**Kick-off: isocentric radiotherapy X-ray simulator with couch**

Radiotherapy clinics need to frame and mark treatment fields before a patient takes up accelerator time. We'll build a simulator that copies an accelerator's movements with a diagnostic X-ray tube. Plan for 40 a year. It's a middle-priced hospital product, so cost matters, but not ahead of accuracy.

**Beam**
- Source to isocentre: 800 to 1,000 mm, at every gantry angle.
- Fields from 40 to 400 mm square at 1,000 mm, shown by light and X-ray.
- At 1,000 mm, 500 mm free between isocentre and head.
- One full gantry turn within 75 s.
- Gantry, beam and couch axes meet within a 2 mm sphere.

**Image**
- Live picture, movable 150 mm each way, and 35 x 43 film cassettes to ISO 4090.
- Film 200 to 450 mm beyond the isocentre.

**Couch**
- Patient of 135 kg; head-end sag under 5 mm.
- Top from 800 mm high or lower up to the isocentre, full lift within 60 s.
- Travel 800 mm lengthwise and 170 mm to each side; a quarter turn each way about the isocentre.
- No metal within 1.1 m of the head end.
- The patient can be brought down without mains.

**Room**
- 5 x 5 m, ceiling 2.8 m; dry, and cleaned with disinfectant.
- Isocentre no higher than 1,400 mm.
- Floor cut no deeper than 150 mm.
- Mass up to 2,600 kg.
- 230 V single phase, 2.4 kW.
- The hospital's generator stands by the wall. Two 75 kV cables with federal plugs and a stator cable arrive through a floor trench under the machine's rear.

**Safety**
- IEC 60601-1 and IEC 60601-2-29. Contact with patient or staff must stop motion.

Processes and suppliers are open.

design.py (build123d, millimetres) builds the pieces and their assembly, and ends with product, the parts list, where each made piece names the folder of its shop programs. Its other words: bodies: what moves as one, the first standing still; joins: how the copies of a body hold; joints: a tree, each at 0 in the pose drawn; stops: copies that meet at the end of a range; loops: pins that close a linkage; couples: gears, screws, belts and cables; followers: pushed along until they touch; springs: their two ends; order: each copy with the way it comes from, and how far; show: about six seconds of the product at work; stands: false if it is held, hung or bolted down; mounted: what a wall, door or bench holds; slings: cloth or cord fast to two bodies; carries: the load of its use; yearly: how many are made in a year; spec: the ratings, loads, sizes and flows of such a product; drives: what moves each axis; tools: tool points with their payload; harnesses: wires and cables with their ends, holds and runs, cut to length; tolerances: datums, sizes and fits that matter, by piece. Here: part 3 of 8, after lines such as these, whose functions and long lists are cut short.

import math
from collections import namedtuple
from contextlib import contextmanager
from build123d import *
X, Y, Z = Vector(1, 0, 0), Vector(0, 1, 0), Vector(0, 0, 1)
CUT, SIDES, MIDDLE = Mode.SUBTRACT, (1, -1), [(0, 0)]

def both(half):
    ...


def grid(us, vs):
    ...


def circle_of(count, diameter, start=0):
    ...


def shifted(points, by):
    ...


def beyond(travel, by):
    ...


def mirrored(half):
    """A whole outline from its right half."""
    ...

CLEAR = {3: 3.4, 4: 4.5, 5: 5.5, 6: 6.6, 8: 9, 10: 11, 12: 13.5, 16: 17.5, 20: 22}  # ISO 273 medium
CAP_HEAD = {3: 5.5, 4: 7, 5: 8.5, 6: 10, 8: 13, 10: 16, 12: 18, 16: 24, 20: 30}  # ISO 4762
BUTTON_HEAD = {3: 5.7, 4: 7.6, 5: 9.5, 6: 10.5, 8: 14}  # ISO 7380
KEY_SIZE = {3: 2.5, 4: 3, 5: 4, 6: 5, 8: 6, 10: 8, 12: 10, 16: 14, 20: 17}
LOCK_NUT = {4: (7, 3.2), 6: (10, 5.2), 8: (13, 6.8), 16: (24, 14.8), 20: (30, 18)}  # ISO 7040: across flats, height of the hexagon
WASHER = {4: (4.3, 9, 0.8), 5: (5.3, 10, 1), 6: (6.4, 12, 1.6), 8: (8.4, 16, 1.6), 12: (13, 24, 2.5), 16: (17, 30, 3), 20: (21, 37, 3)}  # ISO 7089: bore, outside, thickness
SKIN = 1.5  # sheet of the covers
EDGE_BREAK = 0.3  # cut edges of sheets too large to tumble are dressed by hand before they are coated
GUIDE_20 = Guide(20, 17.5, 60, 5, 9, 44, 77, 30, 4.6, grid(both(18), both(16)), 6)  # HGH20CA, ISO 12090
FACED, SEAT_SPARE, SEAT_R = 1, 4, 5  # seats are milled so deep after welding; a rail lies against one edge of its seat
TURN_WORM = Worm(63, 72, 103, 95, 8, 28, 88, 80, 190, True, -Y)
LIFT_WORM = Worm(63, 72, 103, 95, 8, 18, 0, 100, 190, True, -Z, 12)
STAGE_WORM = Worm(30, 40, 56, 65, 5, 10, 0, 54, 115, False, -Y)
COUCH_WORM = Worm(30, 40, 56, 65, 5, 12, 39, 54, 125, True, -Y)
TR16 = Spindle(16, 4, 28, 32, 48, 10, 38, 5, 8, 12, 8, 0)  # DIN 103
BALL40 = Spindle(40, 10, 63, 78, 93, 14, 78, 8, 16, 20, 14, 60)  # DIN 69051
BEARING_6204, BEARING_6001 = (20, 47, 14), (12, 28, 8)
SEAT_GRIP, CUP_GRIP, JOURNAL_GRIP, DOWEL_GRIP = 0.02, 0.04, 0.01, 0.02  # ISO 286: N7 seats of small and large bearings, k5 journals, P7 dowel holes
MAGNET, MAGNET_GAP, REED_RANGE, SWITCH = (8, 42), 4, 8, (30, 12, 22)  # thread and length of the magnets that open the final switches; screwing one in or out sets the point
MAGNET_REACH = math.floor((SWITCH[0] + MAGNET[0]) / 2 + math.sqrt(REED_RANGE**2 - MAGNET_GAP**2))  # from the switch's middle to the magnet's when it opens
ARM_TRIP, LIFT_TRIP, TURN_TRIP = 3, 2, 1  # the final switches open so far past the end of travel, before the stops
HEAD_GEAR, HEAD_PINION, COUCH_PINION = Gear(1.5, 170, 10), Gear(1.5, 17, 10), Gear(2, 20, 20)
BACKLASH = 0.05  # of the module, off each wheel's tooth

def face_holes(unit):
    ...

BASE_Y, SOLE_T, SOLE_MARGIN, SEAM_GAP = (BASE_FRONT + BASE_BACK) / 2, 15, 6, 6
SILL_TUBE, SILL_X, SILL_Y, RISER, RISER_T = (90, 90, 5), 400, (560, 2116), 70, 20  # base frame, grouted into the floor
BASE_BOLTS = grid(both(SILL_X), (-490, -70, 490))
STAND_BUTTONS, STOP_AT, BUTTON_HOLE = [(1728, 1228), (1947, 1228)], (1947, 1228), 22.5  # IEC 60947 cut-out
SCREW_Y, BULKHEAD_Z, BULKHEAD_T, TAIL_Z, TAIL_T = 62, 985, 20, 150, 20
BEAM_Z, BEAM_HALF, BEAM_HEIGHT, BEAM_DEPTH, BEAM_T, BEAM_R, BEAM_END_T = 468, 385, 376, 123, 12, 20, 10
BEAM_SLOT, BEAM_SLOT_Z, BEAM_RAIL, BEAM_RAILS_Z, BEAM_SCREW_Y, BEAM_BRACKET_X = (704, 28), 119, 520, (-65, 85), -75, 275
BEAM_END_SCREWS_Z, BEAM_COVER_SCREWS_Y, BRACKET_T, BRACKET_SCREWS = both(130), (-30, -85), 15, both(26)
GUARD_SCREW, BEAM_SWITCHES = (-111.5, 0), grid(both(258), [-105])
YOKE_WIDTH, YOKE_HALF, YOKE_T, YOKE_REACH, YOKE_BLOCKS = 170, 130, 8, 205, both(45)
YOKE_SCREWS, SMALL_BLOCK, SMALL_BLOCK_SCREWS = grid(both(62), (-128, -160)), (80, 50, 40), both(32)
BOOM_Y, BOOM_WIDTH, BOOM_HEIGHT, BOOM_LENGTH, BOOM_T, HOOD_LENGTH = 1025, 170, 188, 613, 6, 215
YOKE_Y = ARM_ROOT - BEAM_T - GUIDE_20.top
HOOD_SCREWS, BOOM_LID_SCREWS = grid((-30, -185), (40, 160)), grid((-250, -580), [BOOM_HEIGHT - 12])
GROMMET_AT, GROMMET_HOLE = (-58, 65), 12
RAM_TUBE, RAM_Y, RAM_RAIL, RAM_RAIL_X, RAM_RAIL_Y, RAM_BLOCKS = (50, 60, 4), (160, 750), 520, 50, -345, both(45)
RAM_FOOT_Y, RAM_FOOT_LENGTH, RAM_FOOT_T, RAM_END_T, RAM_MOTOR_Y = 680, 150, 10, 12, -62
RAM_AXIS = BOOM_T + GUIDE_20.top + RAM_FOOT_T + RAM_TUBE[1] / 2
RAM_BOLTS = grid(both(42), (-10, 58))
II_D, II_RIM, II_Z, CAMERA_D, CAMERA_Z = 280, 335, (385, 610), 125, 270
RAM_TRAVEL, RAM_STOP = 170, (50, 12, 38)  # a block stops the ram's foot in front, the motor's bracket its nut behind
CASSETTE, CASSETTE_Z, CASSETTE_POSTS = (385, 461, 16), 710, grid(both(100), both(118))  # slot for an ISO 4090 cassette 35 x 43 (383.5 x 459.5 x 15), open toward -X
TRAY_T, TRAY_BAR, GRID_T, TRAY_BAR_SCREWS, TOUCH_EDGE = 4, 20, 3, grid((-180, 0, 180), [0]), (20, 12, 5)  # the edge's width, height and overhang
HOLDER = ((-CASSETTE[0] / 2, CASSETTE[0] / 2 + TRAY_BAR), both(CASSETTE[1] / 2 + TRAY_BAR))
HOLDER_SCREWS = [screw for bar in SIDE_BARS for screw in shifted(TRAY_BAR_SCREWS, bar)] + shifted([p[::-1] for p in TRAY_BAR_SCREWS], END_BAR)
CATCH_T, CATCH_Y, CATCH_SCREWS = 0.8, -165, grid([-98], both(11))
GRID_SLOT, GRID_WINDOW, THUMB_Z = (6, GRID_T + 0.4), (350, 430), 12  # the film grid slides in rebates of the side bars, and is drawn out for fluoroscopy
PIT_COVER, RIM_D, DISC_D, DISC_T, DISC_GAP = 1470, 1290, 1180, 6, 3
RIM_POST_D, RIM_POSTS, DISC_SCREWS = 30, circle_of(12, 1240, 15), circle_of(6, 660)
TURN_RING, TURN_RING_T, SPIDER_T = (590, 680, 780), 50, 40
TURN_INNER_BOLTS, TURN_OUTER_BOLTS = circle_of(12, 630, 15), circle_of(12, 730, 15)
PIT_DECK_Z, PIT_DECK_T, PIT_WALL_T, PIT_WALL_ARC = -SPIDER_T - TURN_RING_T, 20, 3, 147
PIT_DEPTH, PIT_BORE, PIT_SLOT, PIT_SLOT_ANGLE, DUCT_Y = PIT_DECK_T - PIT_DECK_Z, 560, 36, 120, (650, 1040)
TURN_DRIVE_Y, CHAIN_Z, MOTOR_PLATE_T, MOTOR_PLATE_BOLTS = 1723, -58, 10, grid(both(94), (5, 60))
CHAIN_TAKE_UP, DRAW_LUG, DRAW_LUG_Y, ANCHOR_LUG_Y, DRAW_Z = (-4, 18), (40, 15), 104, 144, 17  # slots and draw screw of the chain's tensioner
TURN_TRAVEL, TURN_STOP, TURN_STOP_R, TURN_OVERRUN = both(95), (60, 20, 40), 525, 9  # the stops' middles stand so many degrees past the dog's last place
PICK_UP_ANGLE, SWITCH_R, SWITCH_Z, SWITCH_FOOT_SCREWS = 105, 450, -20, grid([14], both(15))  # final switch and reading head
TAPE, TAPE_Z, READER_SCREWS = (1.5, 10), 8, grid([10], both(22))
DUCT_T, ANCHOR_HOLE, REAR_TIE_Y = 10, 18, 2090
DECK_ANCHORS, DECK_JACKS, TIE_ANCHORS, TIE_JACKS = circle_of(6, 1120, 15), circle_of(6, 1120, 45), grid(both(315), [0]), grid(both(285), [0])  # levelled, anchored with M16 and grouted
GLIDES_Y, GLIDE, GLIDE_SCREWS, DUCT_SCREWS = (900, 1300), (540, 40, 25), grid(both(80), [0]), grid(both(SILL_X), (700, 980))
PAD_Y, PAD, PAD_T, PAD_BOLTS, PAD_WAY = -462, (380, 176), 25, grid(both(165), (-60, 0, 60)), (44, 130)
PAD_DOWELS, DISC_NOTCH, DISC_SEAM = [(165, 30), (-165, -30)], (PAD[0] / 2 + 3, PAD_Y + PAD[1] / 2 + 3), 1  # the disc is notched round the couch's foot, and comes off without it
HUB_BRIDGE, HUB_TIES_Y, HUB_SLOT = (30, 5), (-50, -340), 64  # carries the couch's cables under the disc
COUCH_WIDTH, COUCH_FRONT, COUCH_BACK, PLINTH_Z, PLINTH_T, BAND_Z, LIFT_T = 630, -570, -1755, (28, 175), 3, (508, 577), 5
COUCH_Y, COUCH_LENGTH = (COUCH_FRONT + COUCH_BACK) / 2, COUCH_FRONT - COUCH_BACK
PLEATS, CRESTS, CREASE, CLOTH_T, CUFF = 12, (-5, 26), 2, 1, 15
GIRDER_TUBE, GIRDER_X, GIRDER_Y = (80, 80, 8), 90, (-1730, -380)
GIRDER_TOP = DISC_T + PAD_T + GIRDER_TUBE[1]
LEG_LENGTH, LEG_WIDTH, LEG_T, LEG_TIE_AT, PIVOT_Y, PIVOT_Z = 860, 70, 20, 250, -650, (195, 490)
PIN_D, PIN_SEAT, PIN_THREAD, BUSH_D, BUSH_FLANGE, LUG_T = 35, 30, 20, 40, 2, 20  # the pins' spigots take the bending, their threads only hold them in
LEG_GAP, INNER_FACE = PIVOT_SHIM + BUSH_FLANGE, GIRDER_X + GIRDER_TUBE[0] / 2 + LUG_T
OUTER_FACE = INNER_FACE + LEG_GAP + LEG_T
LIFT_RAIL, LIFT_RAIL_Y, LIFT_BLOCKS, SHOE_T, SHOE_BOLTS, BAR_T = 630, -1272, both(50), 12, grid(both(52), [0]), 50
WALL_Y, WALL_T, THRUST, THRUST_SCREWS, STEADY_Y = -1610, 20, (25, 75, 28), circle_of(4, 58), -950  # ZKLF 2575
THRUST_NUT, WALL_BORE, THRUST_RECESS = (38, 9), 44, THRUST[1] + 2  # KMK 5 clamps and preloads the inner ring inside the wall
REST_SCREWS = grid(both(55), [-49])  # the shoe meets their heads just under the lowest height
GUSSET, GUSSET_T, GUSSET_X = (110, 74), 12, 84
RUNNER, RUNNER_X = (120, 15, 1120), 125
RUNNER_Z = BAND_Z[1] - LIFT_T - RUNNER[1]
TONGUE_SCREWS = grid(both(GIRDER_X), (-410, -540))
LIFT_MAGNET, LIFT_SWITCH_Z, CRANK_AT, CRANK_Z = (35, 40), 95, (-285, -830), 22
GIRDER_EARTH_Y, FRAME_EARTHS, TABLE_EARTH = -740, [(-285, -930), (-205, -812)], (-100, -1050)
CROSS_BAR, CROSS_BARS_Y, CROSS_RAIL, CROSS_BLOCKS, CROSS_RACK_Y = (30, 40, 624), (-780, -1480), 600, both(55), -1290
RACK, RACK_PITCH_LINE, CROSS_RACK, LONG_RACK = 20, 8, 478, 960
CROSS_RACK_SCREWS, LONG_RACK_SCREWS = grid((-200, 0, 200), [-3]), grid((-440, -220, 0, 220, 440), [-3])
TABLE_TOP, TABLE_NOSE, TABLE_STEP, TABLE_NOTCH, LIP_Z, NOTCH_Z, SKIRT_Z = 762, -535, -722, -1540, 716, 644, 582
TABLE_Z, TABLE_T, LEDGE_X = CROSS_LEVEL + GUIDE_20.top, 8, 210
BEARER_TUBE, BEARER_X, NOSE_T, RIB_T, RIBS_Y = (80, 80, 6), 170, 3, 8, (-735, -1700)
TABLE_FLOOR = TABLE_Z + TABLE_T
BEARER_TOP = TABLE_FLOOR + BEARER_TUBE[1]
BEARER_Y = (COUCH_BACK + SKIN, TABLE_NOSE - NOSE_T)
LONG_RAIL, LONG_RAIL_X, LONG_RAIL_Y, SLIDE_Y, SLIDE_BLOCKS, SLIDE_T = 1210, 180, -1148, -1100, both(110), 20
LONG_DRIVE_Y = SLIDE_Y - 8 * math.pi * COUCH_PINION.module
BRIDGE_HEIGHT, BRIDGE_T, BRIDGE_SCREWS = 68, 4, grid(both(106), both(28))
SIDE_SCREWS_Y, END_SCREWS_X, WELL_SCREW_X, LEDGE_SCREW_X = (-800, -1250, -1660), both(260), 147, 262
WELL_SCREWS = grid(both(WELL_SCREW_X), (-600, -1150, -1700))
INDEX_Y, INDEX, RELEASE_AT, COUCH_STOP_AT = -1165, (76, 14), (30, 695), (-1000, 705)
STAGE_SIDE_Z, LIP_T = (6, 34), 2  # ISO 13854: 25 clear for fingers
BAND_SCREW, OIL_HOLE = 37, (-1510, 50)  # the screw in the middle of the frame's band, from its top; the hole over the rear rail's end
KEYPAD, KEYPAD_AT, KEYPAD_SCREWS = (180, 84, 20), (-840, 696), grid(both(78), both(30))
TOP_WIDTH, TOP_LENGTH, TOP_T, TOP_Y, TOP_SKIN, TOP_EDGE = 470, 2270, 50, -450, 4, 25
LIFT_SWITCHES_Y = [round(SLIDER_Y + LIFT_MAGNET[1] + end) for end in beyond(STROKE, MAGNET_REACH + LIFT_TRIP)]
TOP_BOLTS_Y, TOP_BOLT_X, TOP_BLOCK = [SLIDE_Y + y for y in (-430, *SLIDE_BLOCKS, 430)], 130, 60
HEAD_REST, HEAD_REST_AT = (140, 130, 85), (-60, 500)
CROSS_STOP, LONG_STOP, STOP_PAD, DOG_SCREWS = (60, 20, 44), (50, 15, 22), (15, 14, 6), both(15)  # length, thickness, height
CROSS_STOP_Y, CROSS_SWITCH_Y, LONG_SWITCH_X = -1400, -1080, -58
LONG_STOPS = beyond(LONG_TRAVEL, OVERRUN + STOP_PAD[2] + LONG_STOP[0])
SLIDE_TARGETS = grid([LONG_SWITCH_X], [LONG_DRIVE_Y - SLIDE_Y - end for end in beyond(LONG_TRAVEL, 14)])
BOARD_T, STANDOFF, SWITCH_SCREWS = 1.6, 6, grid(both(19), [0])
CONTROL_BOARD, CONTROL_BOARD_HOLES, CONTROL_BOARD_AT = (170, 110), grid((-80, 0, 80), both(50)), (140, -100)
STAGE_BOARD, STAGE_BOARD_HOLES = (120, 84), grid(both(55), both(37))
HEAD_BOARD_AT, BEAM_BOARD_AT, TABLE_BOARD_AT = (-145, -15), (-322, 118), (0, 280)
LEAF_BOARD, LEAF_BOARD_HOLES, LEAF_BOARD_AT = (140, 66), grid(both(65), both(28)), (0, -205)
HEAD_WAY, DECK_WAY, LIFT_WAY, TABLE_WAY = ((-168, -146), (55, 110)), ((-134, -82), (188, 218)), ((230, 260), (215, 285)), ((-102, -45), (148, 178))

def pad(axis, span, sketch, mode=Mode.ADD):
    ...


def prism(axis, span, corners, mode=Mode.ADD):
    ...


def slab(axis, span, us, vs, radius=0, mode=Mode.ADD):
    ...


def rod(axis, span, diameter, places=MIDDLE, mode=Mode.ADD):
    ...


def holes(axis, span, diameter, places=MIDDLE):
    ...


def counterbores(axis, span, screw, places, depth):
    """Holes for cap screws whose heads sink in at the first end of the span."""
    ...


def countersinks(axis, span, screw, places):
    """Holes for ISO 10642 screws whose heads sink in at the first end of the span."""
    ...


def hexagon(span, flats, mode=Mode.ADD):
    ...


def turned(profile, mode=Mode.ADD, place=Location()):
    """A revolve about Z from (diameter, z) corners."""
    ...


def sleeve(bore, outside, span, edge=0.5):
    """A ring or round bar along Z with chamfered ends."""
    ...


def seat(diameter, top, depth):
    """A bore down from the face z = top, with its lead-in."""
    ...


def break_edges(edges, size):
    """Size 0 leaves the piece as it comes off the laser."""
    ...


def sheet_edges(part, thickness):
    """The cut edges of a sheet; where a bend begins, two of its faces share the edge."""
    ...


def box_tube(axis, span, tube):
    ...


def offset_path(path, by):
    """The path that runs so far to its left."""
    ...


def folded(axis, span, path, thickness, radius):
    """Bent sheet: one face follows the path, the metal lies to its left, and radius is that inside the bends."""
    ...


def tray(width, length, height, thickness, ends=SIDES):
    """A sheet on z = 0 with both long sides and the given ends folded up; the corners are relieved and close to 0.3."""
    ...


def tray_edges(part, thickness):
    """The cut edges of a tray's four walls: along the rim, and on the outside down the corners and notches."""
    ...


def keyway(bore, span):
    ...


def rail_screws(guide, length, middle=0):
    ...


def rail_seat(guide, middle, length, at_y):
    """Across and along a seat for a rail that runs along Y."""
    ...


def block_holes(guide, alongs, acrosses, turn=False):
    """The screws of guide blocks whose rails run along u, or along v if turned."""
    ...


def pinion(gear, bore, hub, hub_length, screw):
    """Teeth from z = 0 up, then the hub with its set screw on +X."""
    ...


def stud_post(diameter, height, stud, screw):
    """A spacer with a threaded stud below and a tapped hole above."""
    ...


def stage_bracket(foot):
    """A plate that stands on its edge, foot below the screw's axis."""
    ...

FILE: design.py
def make_beam_tail_bracket():
    _, outside, width = BEARING_6001
    with BuildPart() as bracket:
        stage_bracket(-BEAM_SCREW_Y - BEAM_T)
        seat(outside - SEAT_GRIP, BRACKET_T, width)
        holes(Z, (0, BRACKET_T), outside - 4)
        holes(Z, (0, BRACKET_T), 3, [(0, BEAM_SCREW_Y - GUARD_SCREW[0])])
    return bracket.part


def make_screw_guard():
    back = GUARD_SCREW[0] + 10
    with BuildPart() as guard:  # keeps the cable loop off the screw
        folded(Z, both(16), [(BEAM_BRACKET_X, back - 16), (BEAM_BRACKET_X, back), (-BEAM_BRACKET_X, back), (-BEAM_BRACKET_X, back - 16)], 1, 1)
        holes(X, both(BEAM_BRACKET_X), CLEAR[3], [GUARD_SCREW])
    return guard.part


def make_ram_motor_bracket():
    foot = RAM_AXIS - BOOM_T
    with BuildPart() as bracket:
        stage_bracket(foot)
        holes(Z, (0, BRACKET_T), TR16.d + 6)
        counterbores(Z, (BRACKET_T, 0), 5, face_holes(STAGE_WORM), 6)
    return bracket.part


def make_yoke(edge=EDGE_BREAK):
    with BuildPart() as yoke:
        folded(X, both(YOKE_WIDTH / 2), [(-YOKE_REACH, -YOKE_HALF), (0, -YOKE_HALF), (0, YOKE_HALF), (-YOKE_REACH, YOKE_HALF)], YOKE_T, 10)
        slab(Z, (-YOKE_HALF, 0), both(36), (-YOKE_REACH - 20, -146), 8, CUT)  # room for the screws of the ram's motor bracket
        break_edges(sheet_edges(yoke, YOKE_T), edge)
        holes(Y, (-YOKE_T, 0), CLEAR[5], block_holes(GUIDE_20, YOKE_BLOCKS, BEAM_RAILS_Z))
        holes(Y, (-YOKE_T, 0), 6, grid([0], SMALL_BLOCK_SCREWS))
        for side in SIDES:
            countersinks(Z, (side * YOKE_HALF, side * (YOKE_HALF - YOKE_T)), 6, YOKE_SCREWS)
    return yoke.part


def make_yoke_nut_block():
    width, depth, length = SMALL_BLOCK
    with BuildPart() as block:
        slab(Z, both(length / 2), both(width / 2), both(depth / 2), 2)
        seat(TR16.nut + 0.1, length / 2, length)
        holes(Z, (length / 2 - 15, length / 2), TR16.screw, face_holes(TR16))
        counterbores(Y, (depth / 2, -depth / 2), 6, grid(SMALL_BLOCK_SCREWS, [0]), 7.5)
    return block.part


BOOM_YOKE_SCREWS = shifted(YOKE_SCREWS, (0, YOKE_Y - BOOM_Y))
HOOD_TOP, BOOM_VENT = 2 * (YOKE_HALF - YOKE_T), ((-425, -365), (13, 20))


def make_boom_floor():
    through = (0, BOOM_T)
    with BuildPart() as floor:
        slab(Z, through, both(BOOM_WIDTH / 2 - BOOM_T), (-BOOM_LENGTH, 0))
        slab(Z, through, (-66, -15), (-30, 20), 8, CUT)  # cables from the beam
        holes(Z, through, 5, grid(both(RAM_RAIL_X), rail_screws(GUIDE_20, RAM_RAIL, RAM_RAIL_Y)))
        holes(Z, through, 6, BOOM_YOKE_SCREWS)
        holes(Z, through, CLEAR[6], grid(BRACKET_SCREWS, [RAM_MOTOR_Y - BRACKET_T / 2]))
    return floor.part


def make_boom_side():
    through = both(BOOM_T / 2)
    with BuildPart() as side:
        slab(X, through, (-BOOM_LENGTH, 0), (0, BOOM_HEIGHT - 2))
        slab(X, through, *BOOM_VENT, 2.5, CUT)
        holes(X, through, 6, HOOD_SCREWS)
        holes(X, through, 4, BOOM_LID_SCREWS)
    return side.part


def make_boom_hood():
    with BuildPart() as hood:
        folded(X, both(BOOM_WIDTH / 2), [(0, HOOD_TOP), (-HOOD_LENGTH, HOOD_TOP), (-HOOD_LENGTH, BOOM_HEIGHT + 2)], BOOM_T, BOOM_T)
        holes(Z, (HOOD_TOP - BOOM_T, HOOD_TOP), 6, BOOM_YOKE_SCREWS)
    return hood.part


def make_hood_side(edge=EDGE_BREAK):
    with BuildPart() as side:
        prism(X, both(BOOM_T / 2), [(0, 1, 2), (0, HOOD_TOP, 2), (-HOOD_LENGTH, HOOD_TOP, 2 * BOOM_T), (-HOOD_LENGTH, 1, 6)])
        holes(X, both(BOOM_T / 2), CLEAR[6], HOOD_SCREWS)
        break_edges(sheet_edges(side, BOOM_T), edge)
    return side.part


def make_boom_lid(edge=EDGE_BREAK):
    x, top, front = BOOM_WIDTH / 2 + SKIN, BOOM_HEIGHT + SKIN, -BOOM_LENGTH - 2
    with BuildPart() as lid:
        folded(Y, (front + 3.5, -HOOD_LENGTH - 1), [(x, top - 24), (x, top), (-x, top), (-x, top - 24)], SKIN, SKIN)
        folded(X, both(x - 3.5), [(front + 50, top), (front, top), (front, 0)], SKIN, SKIN)
        slab(Y, (front, front + SKIN), both(x - 2), (0, top - 3.5))
        slab(Y, (front, front + SKIN), both(RAM_TUBE[0] / 2 + 8), (-10, RAM_AXIS + RAM_TUBE[1] / 2 + 8), 4, CUT)
        holes(Y, (front, front + SKIN), GROMMET_HOLE, [GROMMET_AT])
        holes(X, both(x), CLEAR[4], BOOM_LID_SCREWS)
        break_edges(sheet_edges(lid, SKIN), edge)
    return lid.part


def make_ram():
    with BuildPart() as ram:
        box_tube(Y, (0, RAM_Y[1] - RAM_Y[0]), RAM_TUBE)
    return ram.part


RAM_BLOCK_SCREWS = block_holes(GUIDE_20, RAM_BLOCKS, both(RAM_RAIL_X), turn=True)


def make_ram_foot():
    with BuildPart() as foot:
        with BuildSketch():
            RectangleRounded(148, RAM_FOOT_LENGTH, 4)
        extrude(amount=RAM_FOOT_T)
        holes(Z, (0, RAM_FOOT_T), CLEAR[5], RAM_BLOCK_SCREWS)
    return foot.part


def make_ram_nut_plate():
    with BuildPart() as plate:
        with BuildSketch():
            RectangleRounded(RAM_TUBE[0], RAM_TUBE[1] - 2, 6)
            Circle(TR16.nut / 2 + 0.25, mode=CUT)
        extrude(amount=RAM_END_T)
        holes(Z, (0, RAM_END_T), TR16.screw, face_holes(TR16))
    return plate.part


def make_ram_flange():
    with BuildPart() as plate:
        slab(Z, (0, RAM_END_T), both(56), (-38, 72), 8)
        holes(Z, (0, RAM_END_T), CLEAR[8], RAM_BOLTS)
    return plate.part


def make_cassette_post():
    with BuildPart() as post:
        stud_post(22, CASSETTE_Z - II_Z[1], 8, 5)
    return post.part


def make_cassette_tray():
    through, mouth = (0, TRAY_T), HOLDER[0][0] + 6
    with BuildPart() as floor:
        slab(Z, through, (mouth, HOLDER[0][1]), HOLDER[1], 2)
        slab(Z, through, both(115), both(105), 60, CUT)
        slab(Z, through, (mouth - 30, mouth + 35), both(45), 20, CUT)  # for the fingers
        countersinks(Z, through[::-1], 5, CASSETTE_POSTS)
        holes(Z, through, CLEAR[4], HOLDER_SCREWS)
        holes(Z, through, 4, shifted(CATCH_SCREWS, (0, CATCH_Y)))
    return floor.part


def tray_bar(length):
    slab(X, both(length / 2), both(TRAY_BAR / 2), (0, TRAY_BAR))
    holes(Z, (0, TRAY_BAR), 4, TRAY_BAR_SCREWS)


def make_tray_side():
    half = (CASSETTE[0] + TRAY_BAR) / 2
    with BuildPart() as bar:
        tray_bar(2 * half)
        slab(X, both(half), (TRAY_BAR / 2 - GRID_SLOT[0], TRAY_BAR), (TRAY_BAR - GRID_SLOT[1], TRAY_BAR), mode=CUT)
        for end in SIDES:
            holes(X, (end * half, end * (half - 15)), 5, [(0, THUMB_Z)])
    return bar.part


def make_grid_frame():
    with BuildPart() as frame:
        slab(Z, (0, GRID_T), *HOLDER, 2)
        slab(Z, (0, GRID_T), both(GRID_WINDOW[0] / 2), both(GRID_WINDOW[1] / 2), 6, CUT)
        countersinks(Z, (GRID_T, 0), 4, HOLDER_SCREWS)
    return frame.part


def make_tray_end():
    with BuildPart() as bar:
        tray_bar(CASSETTE[1])
    return bar.part


def make_cassette_catch():
    """A leaf under the tray: the cassette presses its ramp down, and the hook springs up behind it."""
    hook, height, ramp = HOLDER[0][0], 17, math.radians(30)
    with BuildPart() as catch:
        folded(Y, both(20), [(-90, 0), (hook, 0), (hook, height), (hook - height / math.tan(ramp), 0)], CATCH_T, 4 * CATCH_T)
        holes(Z, (-CATCH_T, 0), CLEAR[4], CATCH_SCREWS)
    return catch.part


# ================================================================ Turntable
RING_BED, RING_SEAT, BED_CLAMP_HOLES = 730, TURN_RING[1] + 4, circle_of(6, 708, 30)
READER_R = TURN_RING[2] / 2 + TAPE[0] + 1
TURN_MAGNETS = [Plane((u, v, SWITCH_Z), z_dir=(u, v, 0)).location for end in beyond(TURN_TRAVEL, math.degrees(MAGNET_REACH / (SWITCH_R - SWITCH[2])) + TURN_TRIP) for u, v in circle_of(1, TURN_RING[2], PICK_UP_ANGLE - end)]


def pit_opening(bore):
    Circle(bore / 2, mode=CUT)
    Rectangle(RIM_D, PIT_SLOT, rotation=PIT_SLOT_ANGLE, align=(Align.MIN, Align.CENTER), mode=CUT)  # cables pass under the ring


def make_ring_bed():
    """Welded into the deck, then faced for the slewing ring."""
    with BuildPart() as bed:
        with BuildSketch():
            Circle(RING_BED / 2)
            pit_opening(PIT_BORE)
        extrude(amount=-PIT_DECK_T)
        holes(Z, (-FACED, 0), RING_SEAT)
        holes(Z, (-PIT_DECK_T, 0), CLEAR[8], BED_CLAMP_HOLES)
        holes(Z, (-PIT_DECK_T, 0), 12, TURN_INNER_BOLTS)
    return bed.part


def make_pit_deck():
    through = (-PIT_DECK_T, 0)
    with BuildPart() as deck:
        with BuildSketch():
            Circle(RIM_D / 2)
            Rectangle(2 * SILL_X + SILL_TUBE[0], SILL_Y[0], align=(Align.CENTER, Align.MIN))
            pit_opening(RING_BED)
            with PolarLocations(480, 12):
                Circle(95, mode=CUT)  # for the grout
        extrude(amount=-PIT_DECK_T)
        holes(Z, through, ANCHOR_HOLE, DECK_ANCHORS)
        holes(Z, through, 16, DECK_JACKS)
        holes(Z, through, 4, [tuple(Vector(screw).rotate(Axis.Z, PICK_UP_ANGLE))[:2] for screw in shifted(SWITCH_FOOT_SCREWS, (SWITCH_R, 0)) + shifted(READER_SCREWS, (READER_R, 0))])
    return deck.part


def make_cable_pan():
    with BuildPart() as pan:
        with BuildSketch():
            Circle(PIT_BORE / 2)
        extrude(amount=SKIN)
    return pan.part

def make_pit_sill():
    with BuildPart() as sill:
        box_tube(Y, SILL_Y, SILL_TUBE)
        holes(Z, (0, SILL_TUBE[1]), CLEAR[20], [(0, BASE_Y + y) for _, y in BASE_BOLTS[:3]])
        holes(Z, (0, SILL_TUBE[1]), 5, [(0, y) for _, y in DUCT_SCREWS[:2]])
    return sill.part


def make_sill_tie():
    with BuildPart() as tie:
        slab(X, both(SILL_X - SILL_TUBE[0] / 2), both(GLIDE[1] / 2), (-PIT_DECK_T, 0))
        holes(Z, (-PIT_DECK_T, 0), 6, GLIDE_SCREWS)
        holes(Z, (-PIT_DECK_T, 0), ANCHOR_HOLE, TIE_ANCHORS)
        holes(Z, (-PIT_DECK_T, 0), 16, TIE_JACKS)
    return tie.part


def make_chain_glide():
    length, width, height = GLIDE
    with BuildPart() as glide:
        slab(X, both(length / 2), both(width / 2), (0, height))
        holes(Z, (0, height), CLEAR[6], GLIDE_SCREWS)
    return glide.part


def make_duct_lid(edge=EDGE_BREAK):
    with BuildPart() as lid:
        slab(Z, (0, DUCT_T), both(SILL_X + 30), DUCT_Y, 4)
        countersinks(Z, (DUCT_T, 0), 5, DUCT_SCREWS)
        break_edges(sheet_edges(lid, DUCT_T), edge)
    return lid.part


def make_motor_plate():
    slack, tight = CHAIN_TAKE_UP
    with BuildPart() as plate:
        slab(Z, (0, MOTOR_PLATE_T), both(112), (-82, DRAW_LUG_Y + 11), 8)
        with BuildSketch() as openings:
            Circle(25)
            with Locations(*shifted(MOTOR_PLATE_BOLTS, (0, -(slack + tight) / 2))):
                SlotCenterToCenter(tight - slack, CLEAR[10], rotation=90)
        pad(Z, (0, MOTOR_PLATE_T), openings.sketch, CUT)
        holes(Z, (0, MOTOR_PLATE_T), CLEAR[8], face_holes(TURN_WORM))
    return plate.part


def tension_lug(level, hole):
    stop_block((*DRAW_LUG, level + 14))
    holes(Y, both(DRAW_LUG[1]), hole, [(0, level)])


def make_draw_lug():
    with BuildPart() as block:
        tension_lug(DRAW_Z, 10)
    return block.part


def make_anchor_lug():
    with BuildPart() as block:
        tension_lug(MOTOR_PLATE_T + DRAW_Z, CLEAR[10])
    return block.part


def make_switch_bracket():
    level = SWITCH_Z - PIT_DECK_Z
    with BuildPart() as bracket:
        folded(Y, both(25), [(0, level + 8), (0, 0), (22, 0)], 2, 2)
        holes(X, (0, 2), 3, shifted(SWITCH_SCREWS, (0, level)))
        holes(Z, (0, 2), CLEAR[4], SWITCH_FOOT_SCREWS)
    return bracket.part


PIT_COVER_Z, RIM_T = (-4, 1), 5


def make_pit_wall():
    with BuildPart() as wall:
        with BuildSketch(Plane.YZ):
            with Locations((RIM_D / 2, 0)):
                Rectangle(PIT_WALL_T, PIT_COVER_Z[0] - PIT_DECK_Z, align=(Align.MAX, Align.MIN))
        revolve(axis=Axis.Z, revolution_arc=PIT_WALL_ARC)
    return wall.part


def make_rim_post():
    height = PIT_COVER_Z[0] - PIT_DECK_Z
    with BuildPart() as post:
        sleeve(0, RIM_POST_D, (0, height))
        holes(Z, (height - 16, height), 6)
    return post.part


def make_pit_cover(edge=EDGE_BREAK):
    with BuildPart() as cover:
        with BuildSketch():
            RectangleRounded(PIT_COVER, PIT_COVER, 4)
            Circle(DISC_D / 2 + DISC_GAP, mode=CUT)
            with Locations(*RIM_POSTS):
                Circle(CLEAR[6] / 2, mode=CUT)
        extrude(amount=PIT_COVER_Z[1] - PIT_COVER_Z[0])
        break_edges(sheet_edges(cover, RIM_T), edge)
    return cover.part


def make_floor_rim(edge=EDGE_BREAK):
    with BuildPart() as rim:
        with BuildSketch():
            Circle(RIM_D / 2)
            Circle(DISC_D / 2 + DISC_GAP, mode=CUT)
        extrude(amount=RIM_T)
        break_edges(sheet_edges(rim, RIM_T), edge)
        countersinks(Z, (RIM_T, 0), 6, RIM_POSTS)
    return rim.part


def make_turntable_hub():
    through = (0, -SPIDER_T)
    with BuildPart() as hub:
        rod(Z, through, TURN_RING[2])
        prism(Z, through, mirrored([(200, PAD_Y - PAD[1] / 2, 30), (320, -200)]))
        holes(Z, through, PIT_BORE)
        slab(Z, through, both(HUB_SLOT / 2), (PAD_Y - 50, 0), 25, CUT)  # cables
        holes(Z, through, 12 - DOWEL_GRIP, shifted(PAD_DOWELS, (0, PAD_Y)))
        countersinks(Z, through, 12, TURN_OUTER_BOLTS)
        holes(Z, through, 16, shifted(PAD_BOLTS, (0, PAD_Y)))
        holes(Z, (-20, 0), 6, DISC_SCREWS)
        with Locations(*TURN_MAGNETS):
            Cylinder(MAGNET[0] / 2, 2 * 16, mode=CUT)
    return hub.part


def make_hub_bridge():
    (width, thickness), (inner, outer) = HUB_BRIDGE, HUB_TIES_Y
    through = (-thickness, 0)
    with BuildPart() as bridge:
        rod(Z, through, PIT_BORE)
        slab(Z, through, both(PIT_BORE), [inner + v for v in both(width / 2)], mode=Mode.INTERSECT)
        slab(Z, through, both(width / 2), (outer, inner))
        slab(Z, through, both(HUB_SLOT / 2), [outer + v for v in both(width / 2)])
    return bridge.part


def make_floor_disc(edge=EDGE_BREAK):
    with BuildPart() as disc:
        rod(Z, (0, DISC_T), DISC_D)
        slab(Z, (0, DISC_T), both(DISC_NOTCH[0]), (-DISC_D, DISC_NOTCH[1]), 20 + DISC_SEAM, CUT)
        break_edges(sheet_edges(disc, DISC_T), edge)
        countersinks(Z, (DISC_T, 0), 6, DISC_SCREWS)
    return disc.part


def make_disc_insert(edge=EDGE_BREAK):
    through = (0, DISC_T)
    with BuildPart() as insert:
        rod(Z, through, DISC_D)
        slab(Z, through, both(DISC_NOTCH[0] - DISC_SEAM), (-DISC_D, DISC_NOTCH[1] - DISC_SEAM), 20, Mode.INTERSECT)
        slab(Z, through, both(PAD_WAY[0] / 2), [PAD_Y + v for v in both(PAD_WAY[1] / 2)], 20, CUT)
        holes(Z, through, CLEAR[16], shifted(PAD_BOLTS, (0, PAD_Y)))
        holes(Z, through, CLEAR[12], shifted(PAD_DOWELS, (0, PAD_Y)))
        break_edges(sheet_edges(insert, DISC_T), edge)
    return insert.part


# ================================================================ Couch base and lift
def make_outrigger_pad(edge=EDGE_BREAK):
    with BuildPart() as plate:
        with BuildSketch():
            RectangleRounded(*PAD, 20)
            RectangleRounded(*PAD_WAY, 20, mode=CUT)
        extrude(amount=PAD_T)
        holes(Z, (0, PAD_T), CLEAR[16], PAD_BOLTS)
        holes(Z, (0, PAD_T), 12 - DOWEL_GRIP, PAD_DOWELS)
        break_edges(sheet_edges(plate, PAD_T), edge)
    return plate.part


def make_girder():
    top = (0, GIRDER_TUBE[1])
    with BuildPart() as girder:
        box_tube(Y, [y - COUCH_Y for y in GIRDER_Y], GIRDER_TUBE)
        holes(Z, top, 5, grid([0], rail_screws(GUIDE_20, LIFT_RAIL, LIFT_RAIL_Y - COUCH_Y)))
        slab(Z, (GIRDER_TUBE[1] / 2 - FACED, GIRDER_TUBE[1]), *rail_seat(GUIDE_20, 0, LIFT_RAIL, LIFT_RAIL_Y - COUCH_Y), SEAT_R, CUT)
        holes(Z, top, 5, [(0, GIRDER_EARTH_Y - COUCH_Y)])
        holes(X, (-GIRDER_TUBE[0], 0), 3, [hole for y in LIFT_SWITCHES_Y for hole in shifted(SWITCH_SCREWS, (y - COUCH_Y, LIFT_SWITCH_Z - GIRDER_TOP + GIRDER_TUBE[1] / 2))])
        holes(Z, top, 8, [(0, STEADY_Y + TAIL_T / 2 - COUCH_Y)])
        holes(Z, top, 4, [(0, y - COUCH_Y) for _, y in TONGUE_SCREWS[:2]])
    return girder.part


def make_plinth(edge=EDGE_BREAK):
    with BuildPart() as plinth:
        tray(COUCH_WIDTH, COUCH_LENGTH, PLINTH_Z[1] - PLINTH_Z[0], PLINTH_T)
        slab(Y, (COUCH_LENGTH / 2 - 20, COUCH_LENGTH / 2), both(GIRDER_X + GIRDER_TUBE[0] / 2 + 1), (0, PLINTH_Z[1]), mode=CUT)  # the girders pass here
        break_edges(tray_edges(plinth, PLINTH_T), edge)
    return plinth.part


def make_outrigger_cover():
    x, front, back = GIRDER_X + GIRDER_TUBE[0] / 2 + 4, GIRDER_Y[1] + 5 - PAD_Y, COUCH_FRONT - PLINTH_T - PAD_Y
    with BuildPart() as cover:
        folded(Y, (back + 5, front - 3.5), [(x, -70), (x, SKIN), (-x, SKIN), (-x, -70)], SKIN, SKIN)
        folded(X, both(x - 3.5), [(front, -70), (front, SKIN), (back + SKIN, SKIN), (back + SKIN, PLINTH_Z[1] - GIRDER_TOP)], SKIN, SKIN)
        holes(Z, (0, SKIN), CLEAR[4], shifted(TONGUE_SCREWS, (0, -PAD_Y)))
    return cover.part


def lug(reach):
    prism(X, both(LUG_T / 2), mirrored([(45, -reach), (32, 32, 24)]))
    holes(X, both(LUG_T / 2), PIN_SEAT)


def make_base_lug():
    with BuildPart() as plate:
        lug(PIVOT_Z[0] - GIRDER_TOP + 60)
    return plate.part


def make_frame_lug():
    with BuildPart() as plate:
        lug(RUNNER_Z - PIVOT_Z[1])
    return plate.part


def make_thrust_wall():
    through, foot = (0, WALL_T), GIRDER_TOP - PIVOT_Z[0]
    with BuildPart() as wall:
        prism(Z, through, mirrored([(116, foot), (116, foot + 30), (55, 58, 15)]))
        holes(Z, through, WALL_BORE)
        holes(Z, (0, FACED), THRUST_RECESS)
        holes(Z, through, 12, REST_SCREWS)
        holes(Z, through, CLEAR[8], face_holes(LIFT_WORM))
        holes(Z, through, 6, THRUST_SCREWS)
    return wall.part


def make_wall_gusset():
    length, height = GUSSET
    with BuildPart() as gusset:
        prism(X, both(GUSSET_T / 2), [(0, 0), (0, height), (-15, height), (-length, 12), (-length, 0)])
    return gusset.part


def make_screw_steady():
    _, outside, width = BEARING_6204
    foot = GIRDER_TOP - PIVOT_Z[0]
    with BuildPart() as steady:
        prism(Z, (0, TAIL_T), mirrored([(GIRDER_X + 15, foot), (GIRDER_X + 15, foot + 16, 3), (65, foot + 16, 12), (28, 34, 15)]))
        seat(outside - SEAT_GRIP, TAIL_T, width)
        holes(Z, (0, TAIL_T), outside - 6)
        holes(Y, (foot, foot + 16), CLEAR[8], grid(both(GIRDER_X), [TAIL_T / 2]))
    return steady.part


SHOE_BLOCK_SCREWS = block_holes(GUIDE_20, LIFT_BLOCKS, both(GIRDER_X), turn=True)


def make_lift_shoe():
    with BuildPart() as shoe:
        with BuildSketch():
            RectangleRounded(240, 160, 6)
        extrude(amount=SHOE_T)
        holes(Z, (0, SHOE_T), CLEAR[5], SHOE_BLOCK_SCREWS)
        holes(Z, (0, SHOE_T), CLEAR[10], SHOE_BOLTS)
        holes(Z, (0, SHOE_T), MAGNET[0], [LIFT_MAGNET])
    return shoe.part


def pivot_bar(half, foot):
    """A bar that stands on a shoe, foot below the pins at its ends."""
    slab(Z, both(BAR_T / 2), both(half), both(foot))
    holes(Y, (-foot, 24 - foot), 10, SHOE_BOLTS)
    for side in SIDES:
        holes(X, (side * half, side * (half - LUG_T)), PIN_SEAT)
        holes(X, (side * half, side * (half - 56)), PIN_THREAD)


NUT_BAR_FOOT, UPPER_BAR_FOOT = PIVOT_Z[0] - GIRDER_TOP + FACED - GUIDE_20.top - SHOE_T, RUNNER_Z + FACED - GUIDE_20.top - SHOE_T - PIVOT_Z[1]


def make_nut_bar():
    with BuildPart() as bar:
        pivot_bar(OUTER_FACE, NUT_BAR_FOOT)
        seat(BALL40.nut + 0.1, BAR_T / 2, BAR_T)
        holes(Z, (BAR_T / 2 - 22, BAR_T / 2), BALL40.screw, face_holes(BALL40))
    return bar.part


def make_upper_bar():
    with BuildPart() as bar:
        pivot_bar(INNER_FACE, UPPER_BAR_FOOT)
    return bar.part


def scissor_leg():
    with BuildSketch() as shape:
        SlotCenterToCenter(LEG_LENGTH, LEG_WIDTH)
    pad(Z, both(LEG_T / 2), shape.sketch)
    holes(Z, both(LEG_T / 2), BUSH_D, grid(both(LEG_LENGTH / 2), [0]))


def make_inner_leg():
    with BuildPart() as leg:
        scissor_leg()
        holes(Z, both(LEG_T / 2), PIN_SEAT)
    return leg.part


def make_outer_leg():
    with BuildPart() as leg:
        scissor_leg()
        holes(Z, both(LEG_T / 2), BUSH_D)
    return leg.part


LEG_TIE = (40, 8)  # tube and wall


def leg_tie(face):
    rod(Z, both(face + LEG_GAP), LEG_TIE[0])
    holes(Z, both(face + LEG_GAP), LEG_TIE[0] - 2 * LEG_TIE[1])
    holes(X, (0, LEG_TIE[0]), 3.5)  # vent for welding


def make_inner_tie():
    with BuildPart() as tie:
        leg_tie(INNER_FACE)
    return tie.part


def make_outer_tie():
    with BuildPart() as tie:
        leg_tie(OUTER_FACE)
    return tie.part


def make_pivot_bush():
    top, outside = BUSH_FLANGE + LEG_T, BUSH_D + 0.05
    with BuildPart() as bush:
        turned([(PIN_D + 1, 0.2), (48, 0.2), (48, BUSH_FLANGE), (outside, BUSH_FLANGE), (outside, top - 1.5), (outside - 1, top), (PIN_D + 1, top), (PIN_D, top - 0.5), (PIN_D, 0.7)])
    return bush.part


PIN_STUD, PIN_HEAD, PIN_HEAD_T, PIN_JOURNAL, PIN_SPIGOT = 49, LEG_GAP + LEG_T + 1.2, 8, PIN_D - 0.08, PIN_SEAT - 0.02


def make_pivot_pin():
    head, top, journal, spigot, oil = PIN_HEAD, PIN_HEAD + PIN_HEAD_T, PIN_JOURNAL, PIN_SPIGOT, LEG_GAP + LEG_T / 2
    with BuildPart() as pin:
        turned([(0, -PIN_STUD), (16, -PIN_STUD), (PIN_THREAD, 2 - PIN_STUD), (PIN_THREAD, -3 - LUG_T), (16.4, -3 - LUG_T), (16.4, 1 - LUG_T), (spigot - 2, 1 - LUG_T), (spigot, 2 - LUG_T),
                (spigot, 0), (journal - 0.6, 0), (journal, 0.3), (journal, head), (46, head), (46, top - 1), (44, top), (0, top)])
        holes(Z, (top - 5, top), 5.2, grid(both(15), [0]))  # pin spanner
        holes(Z, (oil - 3, top), 6)  # grease nipple and its way to the journal
        holes(X, (0, PIN_D), 3.2, [(0, oil)])
    return pin.part


def make_lift_frame(edge=EDGE_BREAK):
    with BuildPart() as frame:
        tray(COUCH_WIDTH, COUCH_LENGTH, BAND_Z[1] - BAND_Z[0], LIFT_T)
        break_edges(tray_edges(frame, LIFT_T), edge)
        slab(Z, (0, LIFT_T), *LIFT_WAY, 12, CUT)  # cable
        holes(Z, (0, LIFT_T), 5, [(-x, y - COUCH_Y) for x, y in FRAME_EARTHS])
        holes(X, both(COUCH_WIDTH / 2), 6, [(0, BAND_SCREW)])
    return frame.part


def runner(side):
    (width, height, length), x = RUNNER, side * (GIRDER_X - RUNNER_X)
    slab(Y, both(length / 2), both(width / 2), (0, height))
    slab(Z, (0, FACED), *rail_seat(GUIDE_20, x, LIFT_RAIL, LIFT_RAIL_Y - COUCH_Y), SEAT_R, CUT)
    holes(Z, (0, height), 5, grid([x], rail_screws(GUIDE_20, LIFT_RAIL, LIFT_RAIL_Y - COUCH_Y)))


def make_right_runner():
    with BuildPart() as bar:
        runner(1)
    return bar.part


def make_left_runner():
    with BuildPart() as bar:
        runner(-1)
    return bar.part


def pleated_form(grow=0, cuff=CUFF):
    """The form that the bellows is set over, or one that is so much fatter; z counts from the plinth's edge."""
    height = BAND_Z[0] - PLINTH_Z[1]
    step, cuffs = (height - 10) / (2 * PLEATS), (PLINTH_T + CLOTH_T, LIFT_T + CLOTH_T)
    creases = [(CRESTS[k % 2], 5 + k * step + v) for k in range(1, 2 * PLEATS) for v in both(CREASE / 2)]
    face = offset_path([(cuffs[0], -cuff), (cuffs[0], 5), *creases, (cuffs[1], height - 5), (cuffs[1], height + cuff)], grow)
    with BuildPart(mode=Mode.PRIVATE) as form:
        prism(Y, both(COUCH_LENGTH), mirrored([(COUCH_WIDTH / 2 - depth, z) for depth, z in face]))
        prism(X, (CUFF - cuff, COUCH_WIDTH), mirrored([(COUCH_LENGTH / 2 - depth, z) for depth, z in face]), Mode.INTERSECT)
    return form.part


def make_bellows_half():
    with BuildPart() as half:
        add(pleated_form(CLOTH_T))
        add(pleated_form(), mode=CUT)
    return half.part


# ================================================================ Couch stages and top
def cross_bar(screws):
    width, height, length = CROSS_BAR
    slab(X, both(length / 2), both(width / 2), both(height / 2))
    slab(X, both(length / 2), (-GUIDE_20.width / 2, width), (height / 2 - FACED, height), mode=CUT)
    holes(Z, (height / 2 - 16, height / 2), 5, screws)
    for side in SIDES:
        holes(X, (side * length / 2, side * (length / 2 - 12)), 4)


def make_rail_bar():
    with BuildPart() as bar:
        cross_bar(grid(rail_screws(GUIDE_20, CROSS_RAIL), [0]))
    return bar.part


def make_rack_bar():
    with BuildPart() as bar:
        cross_bar(CROSS_RACK_SCREWS)
    return bar.part


def rack(length, screws):
    """Square bar along X on z = 0, its teeth toward +Y and a gap in the middle."""
    module, slope = COUCH_PINION.module, math.tan(math.radians(20))
    half, count = (math.pi / 2 + BACKLASH) * module / 2, int(length / 2 / (math.pi * module)) + 2
    gap = mirrored([(half + module * slope, module), (half - 1.25 * module * slope, -1.25 * module)])[::-1]
    flank = [corner for k in range(-count, count + 1) for corner in shifted(gap, (k * math.pi * module, RACK_PITCH_LINE))]
    pad(Z, (0, RACK), Face(Wire.make_polygon([(flank[0][0], -RACK / 2), (flank[-1][0], -RACK / 2), *flank[::-1]])) & Face.make_rect(length, 2 * RACK))
    holes(Z, (0, RACK), CLEAR[5], screws)


def make_cross_rack():
    with BuildPart() as bar:
        rack(CROSS_RACK, CROSS_RACK_SCREWS)
    return bar.part


def make_long_rack():
    with BuildPart() as bar:
        rack(LONG_RACK, LONG_RACK_SCREWS)
    return bar.part


def stop_block(size):
    length, thickness, height = size
    slab(Y, both(thickness / 2), both(length / 2), (0, height))


def make_cross_stop():
    with BuildPart() as block:
        stop_block(CROSS_STOP)
    return block.part


def make_turn_stop():
    with BuildPart() as block:
        stop_block(TURN_STOP)
    return block.part


def make_ram_stop():
    with BuildPart() as block:
        stop_block(RAM_STOP)
    return block.part


def make_long_stop():
    with BuildPart() as block:
        stop_block(LONG_STOP)
    return block.part


def make_slide_dog():
    with BuildPart() as dog:
        stop_block(LONG_STOP)
        holes(Z, (0, LONG_STOP[2]), 8, grid(DOG_SCREWS, [0]))
    return dog.part


def make_couch_pinion():
    with BuildPart() as wheel:
        pinion(COUCH_PINION, COUCH_WORM.shaft, 28, 10, 4)
        keyway(COUCH_WORM.shaft, (0, 30))
    return wheel.part


STAGE_SIDE_SCREWS = grid([y - COUCH_Y for y in (*CROSS_BARS_Y, CROSS_RACK_Y)], [CROSS_BAR[1] / 2])


def make_stage_side(edge=EDGE_BREAK):
    with BuildPart() as strip:
        slab(X, both(1), (TABLE_NOTCH + 30 - COUCH_Y, COUCH_FRONT - COUCH_Y), STAGE_SIDE_Z, 2)
        holes(X, both(1), CLEAR[4], STAGE_SIDE_SCREWS)
        break_edges(sheet_edges(strip, 2), edge)
    return strip.part


def make_stage_lip():
    """Rubber on the strip, whose steel ends a finger's gap under the carriage: a hand on the rim folds it over."""
    with BuildPart() as lip:
        slab(X, both(LIP_T / 2), (TABLE_NOTCH + 5 - COUCH_Y, TABLE_STEP - COUCH_Y), (STAGE_SIDE_Z[0], NOTCH_Z - 4 - BAND_Z[1]), 2)
        holes(X, both(LIP_T / 2), BUTTON_HEAD[4] + 1.4, STAGE_SIDE_SCREWS)
        holes(X, both(LIP_T / 2), 13, shifted([OIL_HOLE], (-COUCH_Y, 0)))
    return lip.part


def make_centre_index():
    with BuildPart() as index:
        with BuildSketch():
            RectangleRounded(*INDEX, 2)
        extrude(amount=4)
    return index.part


TABLE_BLOCK_SCREWS = block_holes(GUIDE_20, CROSS_BLOCKS, [y - COUCH_Y for y in CROSS_BARS_Y])
CROSS_DRIVE_AT = (0, CROSS_RACK_Y + RACK_PITCH_LINE + COUCH_PINION.module * COUCH_PINION.teeth / 2 - COUCH_Y)
LONG_RACK_X = RACK_PITCH_LINE + COUCH_PINION.module * COUCH_PINION.teeth / 2


def make_table_deck():
    x, through = COUCH_WIDTH / 2 - SKIN, (0, TABLE_T)
    back, step, front = BEARER_Y[0] - COUCH_Y, TABLE_STEP - COUCH_Y, BEARER_Y[1] - COUCH_Y
    with BuildPart() as deck:
        prism(Z, through, mirrored([(x, back, 3), (x, step), (LEDGE_X, step), (LEDGE_X, front)]))
        holes(Z, through, CLEAR[5], TABLE_BLOCK_SCREWS + shifted(face_holes(COUCH_WORM), CROSS_DRIVE_AT))
        holes(Z, through, 32, [CROSS_DRIVE_AT])
        holes(Z, through, 6, shifted(BRIDGE_SCREWS, (0, LONG_DRIVE_Y - COUCH_Y)))
        holes(Z, through, 3, shifted(STAGE_BOARD_HOLES, TABLE_BOARD_AT) + shifted(SWITCH_SCREWS, (0, CROSS_SWITCH_Y - COUCH_Y)))
        slab(Z, through, *TABLE_WAY, 12, CUT)
        holes(Z, through, 5, shifted([TABLE_EARTH], (0, -COUCH_Y)))
        holes(Y, (back, back + 12), 4, grid(END_SCREWS_X, [TABLE_T / 2]))
        for side in SIDES:
            holes(X, (side * x, side * (x - 12)), 4, [(y - COUCH_Y, TABLE_T / 2) for y in SIDE_SCREWS_Y])
    return deck.part


BEARER_WAYS, BEARER_WAY_D = [(y - COUCH_Y, 0) for y, _ in (COUCH_STOP_AT, KEYPAD_AT)], 25  # for the leads of stop button and keypad


def bearer(side):
    top = (0, BEARER_TUBE[1])
    box_tube(Y, [y - COUCH_Y for y in BEARER_Y], BEARER_TUBE)
    holes(Z, top, 5, grid([side * (LONG_RAIL_X - BEARER_X)], rail_screws(GUIDE_20, LONG_RAIL, LONG_RAIL_Y - COUCH_Y)))
    slab(Z, (BEARER_TUBE[1] / 2 - FACED, BEARER_TUBE[1]), *rail_seat(GUIDE_20, side * (LONG_RAIL_X - BEARER_X), LONG_RAIL, LONG_RAIL_Y - COUCH_Y), mode=CUT)
    holes(Z, top, 4, [(x - side * BEARER_X, y - COUCH_Y) for x, y in WELL_SCREWS if x * side > 0])


def make_right_bearer():
    with BuildPart() as tube:
        bearer(1)
        holes(X, both(BEARER_TUBE[0]), BEARER_WAY_D, BEARER_WAYS)
    return tube.part


def make_left_bearer():
    with BuildPart() as tube:
        bearer(-1)
    return tube.part


def make_table_rib():
    width, height = COUCH_WIDTH / 2 - SKIN - LEDGE_X - 0.5, TABLE_TOP - SKIN - TABLE_FLOOR
    with BuildPart() as rib:
        prism(Y, both(RIB_T / 2), [(0, 0), (width, 0), (width, height, 7), (4, height, 4), (4, BEARER_TUBE[1]), (0, BEARER_TUBE[1])])
        holes(Z, (height - 12, height), 4, [(LEDGE_SCREW_X - LEDGE_X, 0)])
    return rib.part


def table_end_outline(lower):
    """An end of the carriage: two ledges, and the well for the rails between them."""
    x, top, well = COUCH_WIDTH / 2, TABLE_TOP - TABLE_Z, BEARER_TOP - TABLE_Z
    return mirrored([*lower, (x, top, 3), (LEDGE_X, top, 3), (LEDGE_X, well)])


def make_table_nose(edge=EDGE_BREAK):
    with BuildPart() as nose:
        prism(Y, (-NOSE_T, 0), table_end_outline([(LEDGE_X, 0), (LEDGE_X, LIP_Z - TABLE_Z), (COUCH_WIDTH / 2, LIP_Z - TABLE_Z, 2)]))
        break_edges(sheet_edges(nose, NOSE_T), edge)
    return nose.part


def make_table_end_cover(edge=EDGE_BREAK):
    with BuildPart() as cover:
        prism(Y, (0, SKIN), table_end_outline([(COUCH_WIDTH / 2, SKIRT_Z - TABLE_Z, 2)]))
        holes(Y, (0, SKIN), CLEAR[4], grid(END_SCREWS_X, [TABLE_T / 2]))
        holes(Y, (0, SKIN), BUTTON_HOLE, [(RELEASE_AT[0], RELEASE_AT[1] - TABLE_Z)])
        break_edges(sheet_edges(cover, SKIN), edge)
    return cover.part


def table_side(side):
    x, top = COUCH_WIDTH / 2, TABLE_TOP - TABLE_Z
    wall = (side * (x - 5), side * x)
    path = [(side * x, SKIRT_Z - TABLE_Z), (side * x, top), (side * LEDGE_X, top), (side * LEDGE_X, BEARER_TOP + 1 - TABLE_Z)]
    folded(Y, [y - COUCH_Y for y in (BEARER_Y[0], BEARER_Y[1] - 0.5)], path[::side], SKIN, SKIN)
    notch = [(TABLE_NOTCH, SKIRT_Z), (TABLE_NOTCH, NOTCH_Z), (TABLE_STEP, NOTCH_Z), (TABLE_STEP, LIP_Z), (TABLE_NOSE, LIP_Z), (TABLE_NOSE, SKIRT_Z)]
    prism(X, wall, shifted(notch, (-COUCH_Y, -TABLE_Z)), CUT)
    holes(X, wall, CLEAR[4], [(y - COUCH_Y, TABLE_T / 2) for y in SIDE_SCREWS_Y])
    holes(Z, (top - SKIN, top), CLEAR[4], [(side * LEDGE_SCREW_X, y - COUCH_Y) for y in RIBS_Y])


def make_table_left_cover(edge=EDGE_BREAK):
    with BuildPart() as cover:
        table_side(-1)
        break_edges(sheet_edges(cover, SKIN), edge)
    return cover.part


def make_table_right_cover(edge=EDGE_BREAK):
    with BuildPart() as cover:
        table_side(1)
        holes(X, (0, COUCH_WIDTH), BUTTON_HOLE, shifted([COUCH_STOP_AT, KEYPAD_AT], (-COUCH_Y, -TABLE_Z)))  # stop button and keypad
        holes(X, (0, COUCH_WIDTH), CLEAR[4], shifted(KEYPAD_SCREWS, (KEYPAD_AT[0] - COUCH_Y, KEYPAD_AT[1] - TABLE_Z)))
        break_edges(sheet_edges(cover, SKIN), edge)
    return cover.part


SLIDE_BLOCK_SCREWS, SLIDE_SINK = block_holes(GUIDE_20, SLIDE_BLOCKS, both(LONG_RAIL_X), turn=True), 9
TOP_BOLTS = grid(both(TOP_BOLT_X), TOP_BOLTS_Y)
CORE_T, CORE_WIDTH = TOP_T - 2 * TOP_SKIN, TOP_WIDTH - 2 * TOP_EDGE


def make_drive_bridge():
    top = BRIDGE_HEIGHT
    with BuildPart() as bridge:
        folded(Y, both(42), [(-118, 0), (-80, 0), (-80, top), (80, top), (80, 0), (118, 0)], BRIDGE_T, BRIDGE_T)
        holes(Z, (top, top + BRIDGE_T), 30)
        holes(Z, (top, top + BRIDGE_T), CLEAR[5], face_holes(COUCH_WORM))
        holes(Z, (top, top + BRIDGE_T), 3, [(LONG_SWITCH_X, u) for u, _ in SWITCH_SCREWS])
        holes(Z, (0, BRIDGE_T), CLEAR[6], BRIDGE_SCREWS)
    return bridge.part


def make_well_cover(edge=EDGE_BREAK):
    with BuildPart() as cover:
        slab(Z, (0, SKIN), both(156), [y - COUCH_Y for y in BEARER_Y], 2)
        holes(Z, (0, SKIN), CLEAR[4], shifted(WELL_SCREWS, (0, -COUCH_Y)))
        for side, y in grid(SIDES, LONG_STOPS):
            slab(Z, (0, SKIN), (side * 134, side * 170), [SLIDE_Y + y - COUCH_Y + v for v in both(LONG_STOP[0] / 2 + 6)], 4, CUT)
        holes(Z, (0, SKIN), 48, [(0, LONG_DRIVE_Y - COUCH_Y)])
        slab(Z, (0, SKIN), [LONG_SWITCH_X + u for u in both(9)], [LONG_DRIVE_Y - COUCH_Y + v for v in both(18)], 2, CUT)
        break_edges(sheet_edges(cover, SKIN), edge)
    return cover.part


def make_top_slide():
    with BuildPart() as slide:
        with BuildSketch():
            RectangleRounded(2 * LEDGE_X - 4, LONG_RACK, 6)
        extrude(amount=SLIDE_T)
        counterbores(Z, (SLIDE_T, 0), 5, SLIDE_BLOCK_SCREWS, SLIDE_SINK)
        countersinks(Z, (SLIDE_T, 0), 8, grid(both(WELL_SCREW_X), DOG_SCREWS))
        holes(Z, (0, SLIDE_T), 8, shifted(TOP_BOLTS, (0, -SLIDE_Y)))
        holes(Z, (0, SLIDE_T), 10, SLIDE_TARGETS)
        holes(Z, (0, SLIDE_T), 5, [(LONG_RACK_X - v, u) for u, v in LONG_RACK_SCREWS])
    return slide.part


def top_skin():
    slab(Z, (0, TOP_SKIN), both(TOP_WIDTH / 2), both(TOP_LENGTH / 2))


def make_upper_skin():
    with BuildPart() as skin:
        top_skin()
        countersinks(Z, (TOP_SKIN, 0), 8, shifted(TOP_BOLTS, (0, -TOP_Y)))
    return skin.part


def make_lower_skin():
    with BuildPart() as skin:
        top_skin()
        holes(Z, (0, TOP_SKIN), CLEAR[8], shifted(TOP_BOLTS, (0, -TOP_Y)))
    return skin.part


def make_top_edge():
    with BuildPart() as edge:
        slab(Y, both(TOP_LENGTH / 2), both(TOP_EDGE / 2), both(CORE_T / 2))
    return edge.part


def make_top_end():
    with BuildPart() as end:
        slab(X, both(CORE_WIDTH / 2), both(TOP_EDGE / 2), both(CORE_T / 2))
    return end.part


def make_top_insert():
    with BuildPart() as insert:
        slab(X, both(CORE_WIDTH / 2), both(TOP_BLOCK / 2), both(CORE_T / 2))
        countersinks(Z, (TOP_T / 2, -TOP_T / 2), 8, grid(both(TOP_BOLT_X), [0]))
    return insert.part


CORES_Y = [y + TOP_BLOCK / 2 for y in TOP_BOLTS_Y]


def top_core(length):
    slab(Y, (0, length), both(CORE_WIDTH / 2), both(CORE_T / 2))


def make_long_core():
    with BuildPart() as core:
        top_core(TOP_Y + TOP_LENGTH / 2 - TOP_EDGE - CORES_Y[3])
    return core.part


def make_short_core():
    with BuildPart() as core:
        top_core(CORES_Y[1] - CORES_Y[0] - TOP_BLOCK)
    return core.part


def make_middle_core():
    with BuildPart() as core:
        top_core(CORES_Y[2] - CORES_Y[1] - TOP_BLOCK)
    return core.part


def make_head_rest():
    length, width, height = HEAD_REST
    x = length / 2
    with BuildPart() as rest:
        prism(Y, both(width / 2), [(-x, 0), (x, 0), (x, height + 8, 14), (20, height - 36, 40), (-35, height - 4, 22), (-x, height - 30, 12)])
    return rest.part


# ================================================================ Boards
def bare_board(size, screws):
    slab(Z, (0, BOARD_T), both(size[0] / 2), both(size[1] / 2))
    holes(Z, (0, BOARD_T), 3.2, screws)


def make_control_board():
    with BuildPart() as board:
        bare_board(CONTROL_BOARD, CONTROL_BOARD_HOLES)
    return board.part


def make_stage_board():
    with BuildPart() as board:
        bare_board(STAGE_BOARD, STAGE_BOARD_HOLES)
    return board.part


def make_leaf_board():
    with BuildPart() as board:
        bare_board(LEAF_BOARD, LEAF_BOARD_HOLES)
    return board.part


# ================================================================ Bought parts
def shank(d, length):
    return [(0, -length), (0.8 * d, -length), (d, 0.1 * d - length)]


def make_cap_screw(d, length):
    with BuildPart() as screw:
        turned([*shank(d, length), (d, 0), (CAP_HEAD[d], 0), (CAP_HEAD[d], 0.9 * d), (CAP_HEAD[d] - 0.2 * d, d), (0, d)])
        hexagon((0.45 * d, d), KEY_SIZE[d], CUT)
    return screw.part

def make_button_screw(d, length):
    with BuildPart() as screw:
        turned([*shank(d, length), (d, 0), (BUTTON_HEAD[d], 0), (BUTTON_HEAD[d], 0.1 * d), (1.4 * d, 0.4 * d), (0.8 * d, 0.55 * d), (0, 0.55 * d)])
        hexagon((0.2 * d, d), 0.62 * d, CUT)
    return screw.part


def make_sunk_screw(d, length):
    with BuildPart() as screw:
        turned([*shank(d, length), (d, -0.62 * d), (2.24 * d, 0), (0, 0)])
        hexagon((-0.4 * d, 0), 0.62 * d, CUT)
    return screw.part


def make_set_screw(d, length):
    with BuildPart() as screw:
        turned([*shank(d, length), (d, 0), (0, 0)])
        hexagon((-0.5 * d, 0), 0.5 * d, CUT)
    return screw.part


def make_lock_nut(d):
    flats, height = LOCK_NUT[d]
    with BuildPart() as nut:
        hexagon((0, height), flats)
        rod(Z, (height, height + 0.3 * d), 0.9 * flats)
        holes(Z, (0, 2 * height), d)
    return nut.part


def make_washer(d):
    bore, outside, thickness = WASHER[d]
    with BuildPart() as washer:
        rod(Z, (0, thickness), outside)
        holes(Z, (0, thickness), bore)
    return washer.part


def make_washer_screw(d, length):
    """The origin is under the captive washer."""
    _, outside, thickness = WASHER[d]
    with BuildPart() as screw:
        turned([*shank(d, length - thickness), (d, 0), (outside, 0), (outside, thickness), (CAP_HEAD[d], thickness), (CAP_HEAD[d], thickness + d), (0, thickness + d)])
        hexagon((thickness + 0.45 * d, thickness + d), KEY_SIZE[d], CUT)
    return screw.part
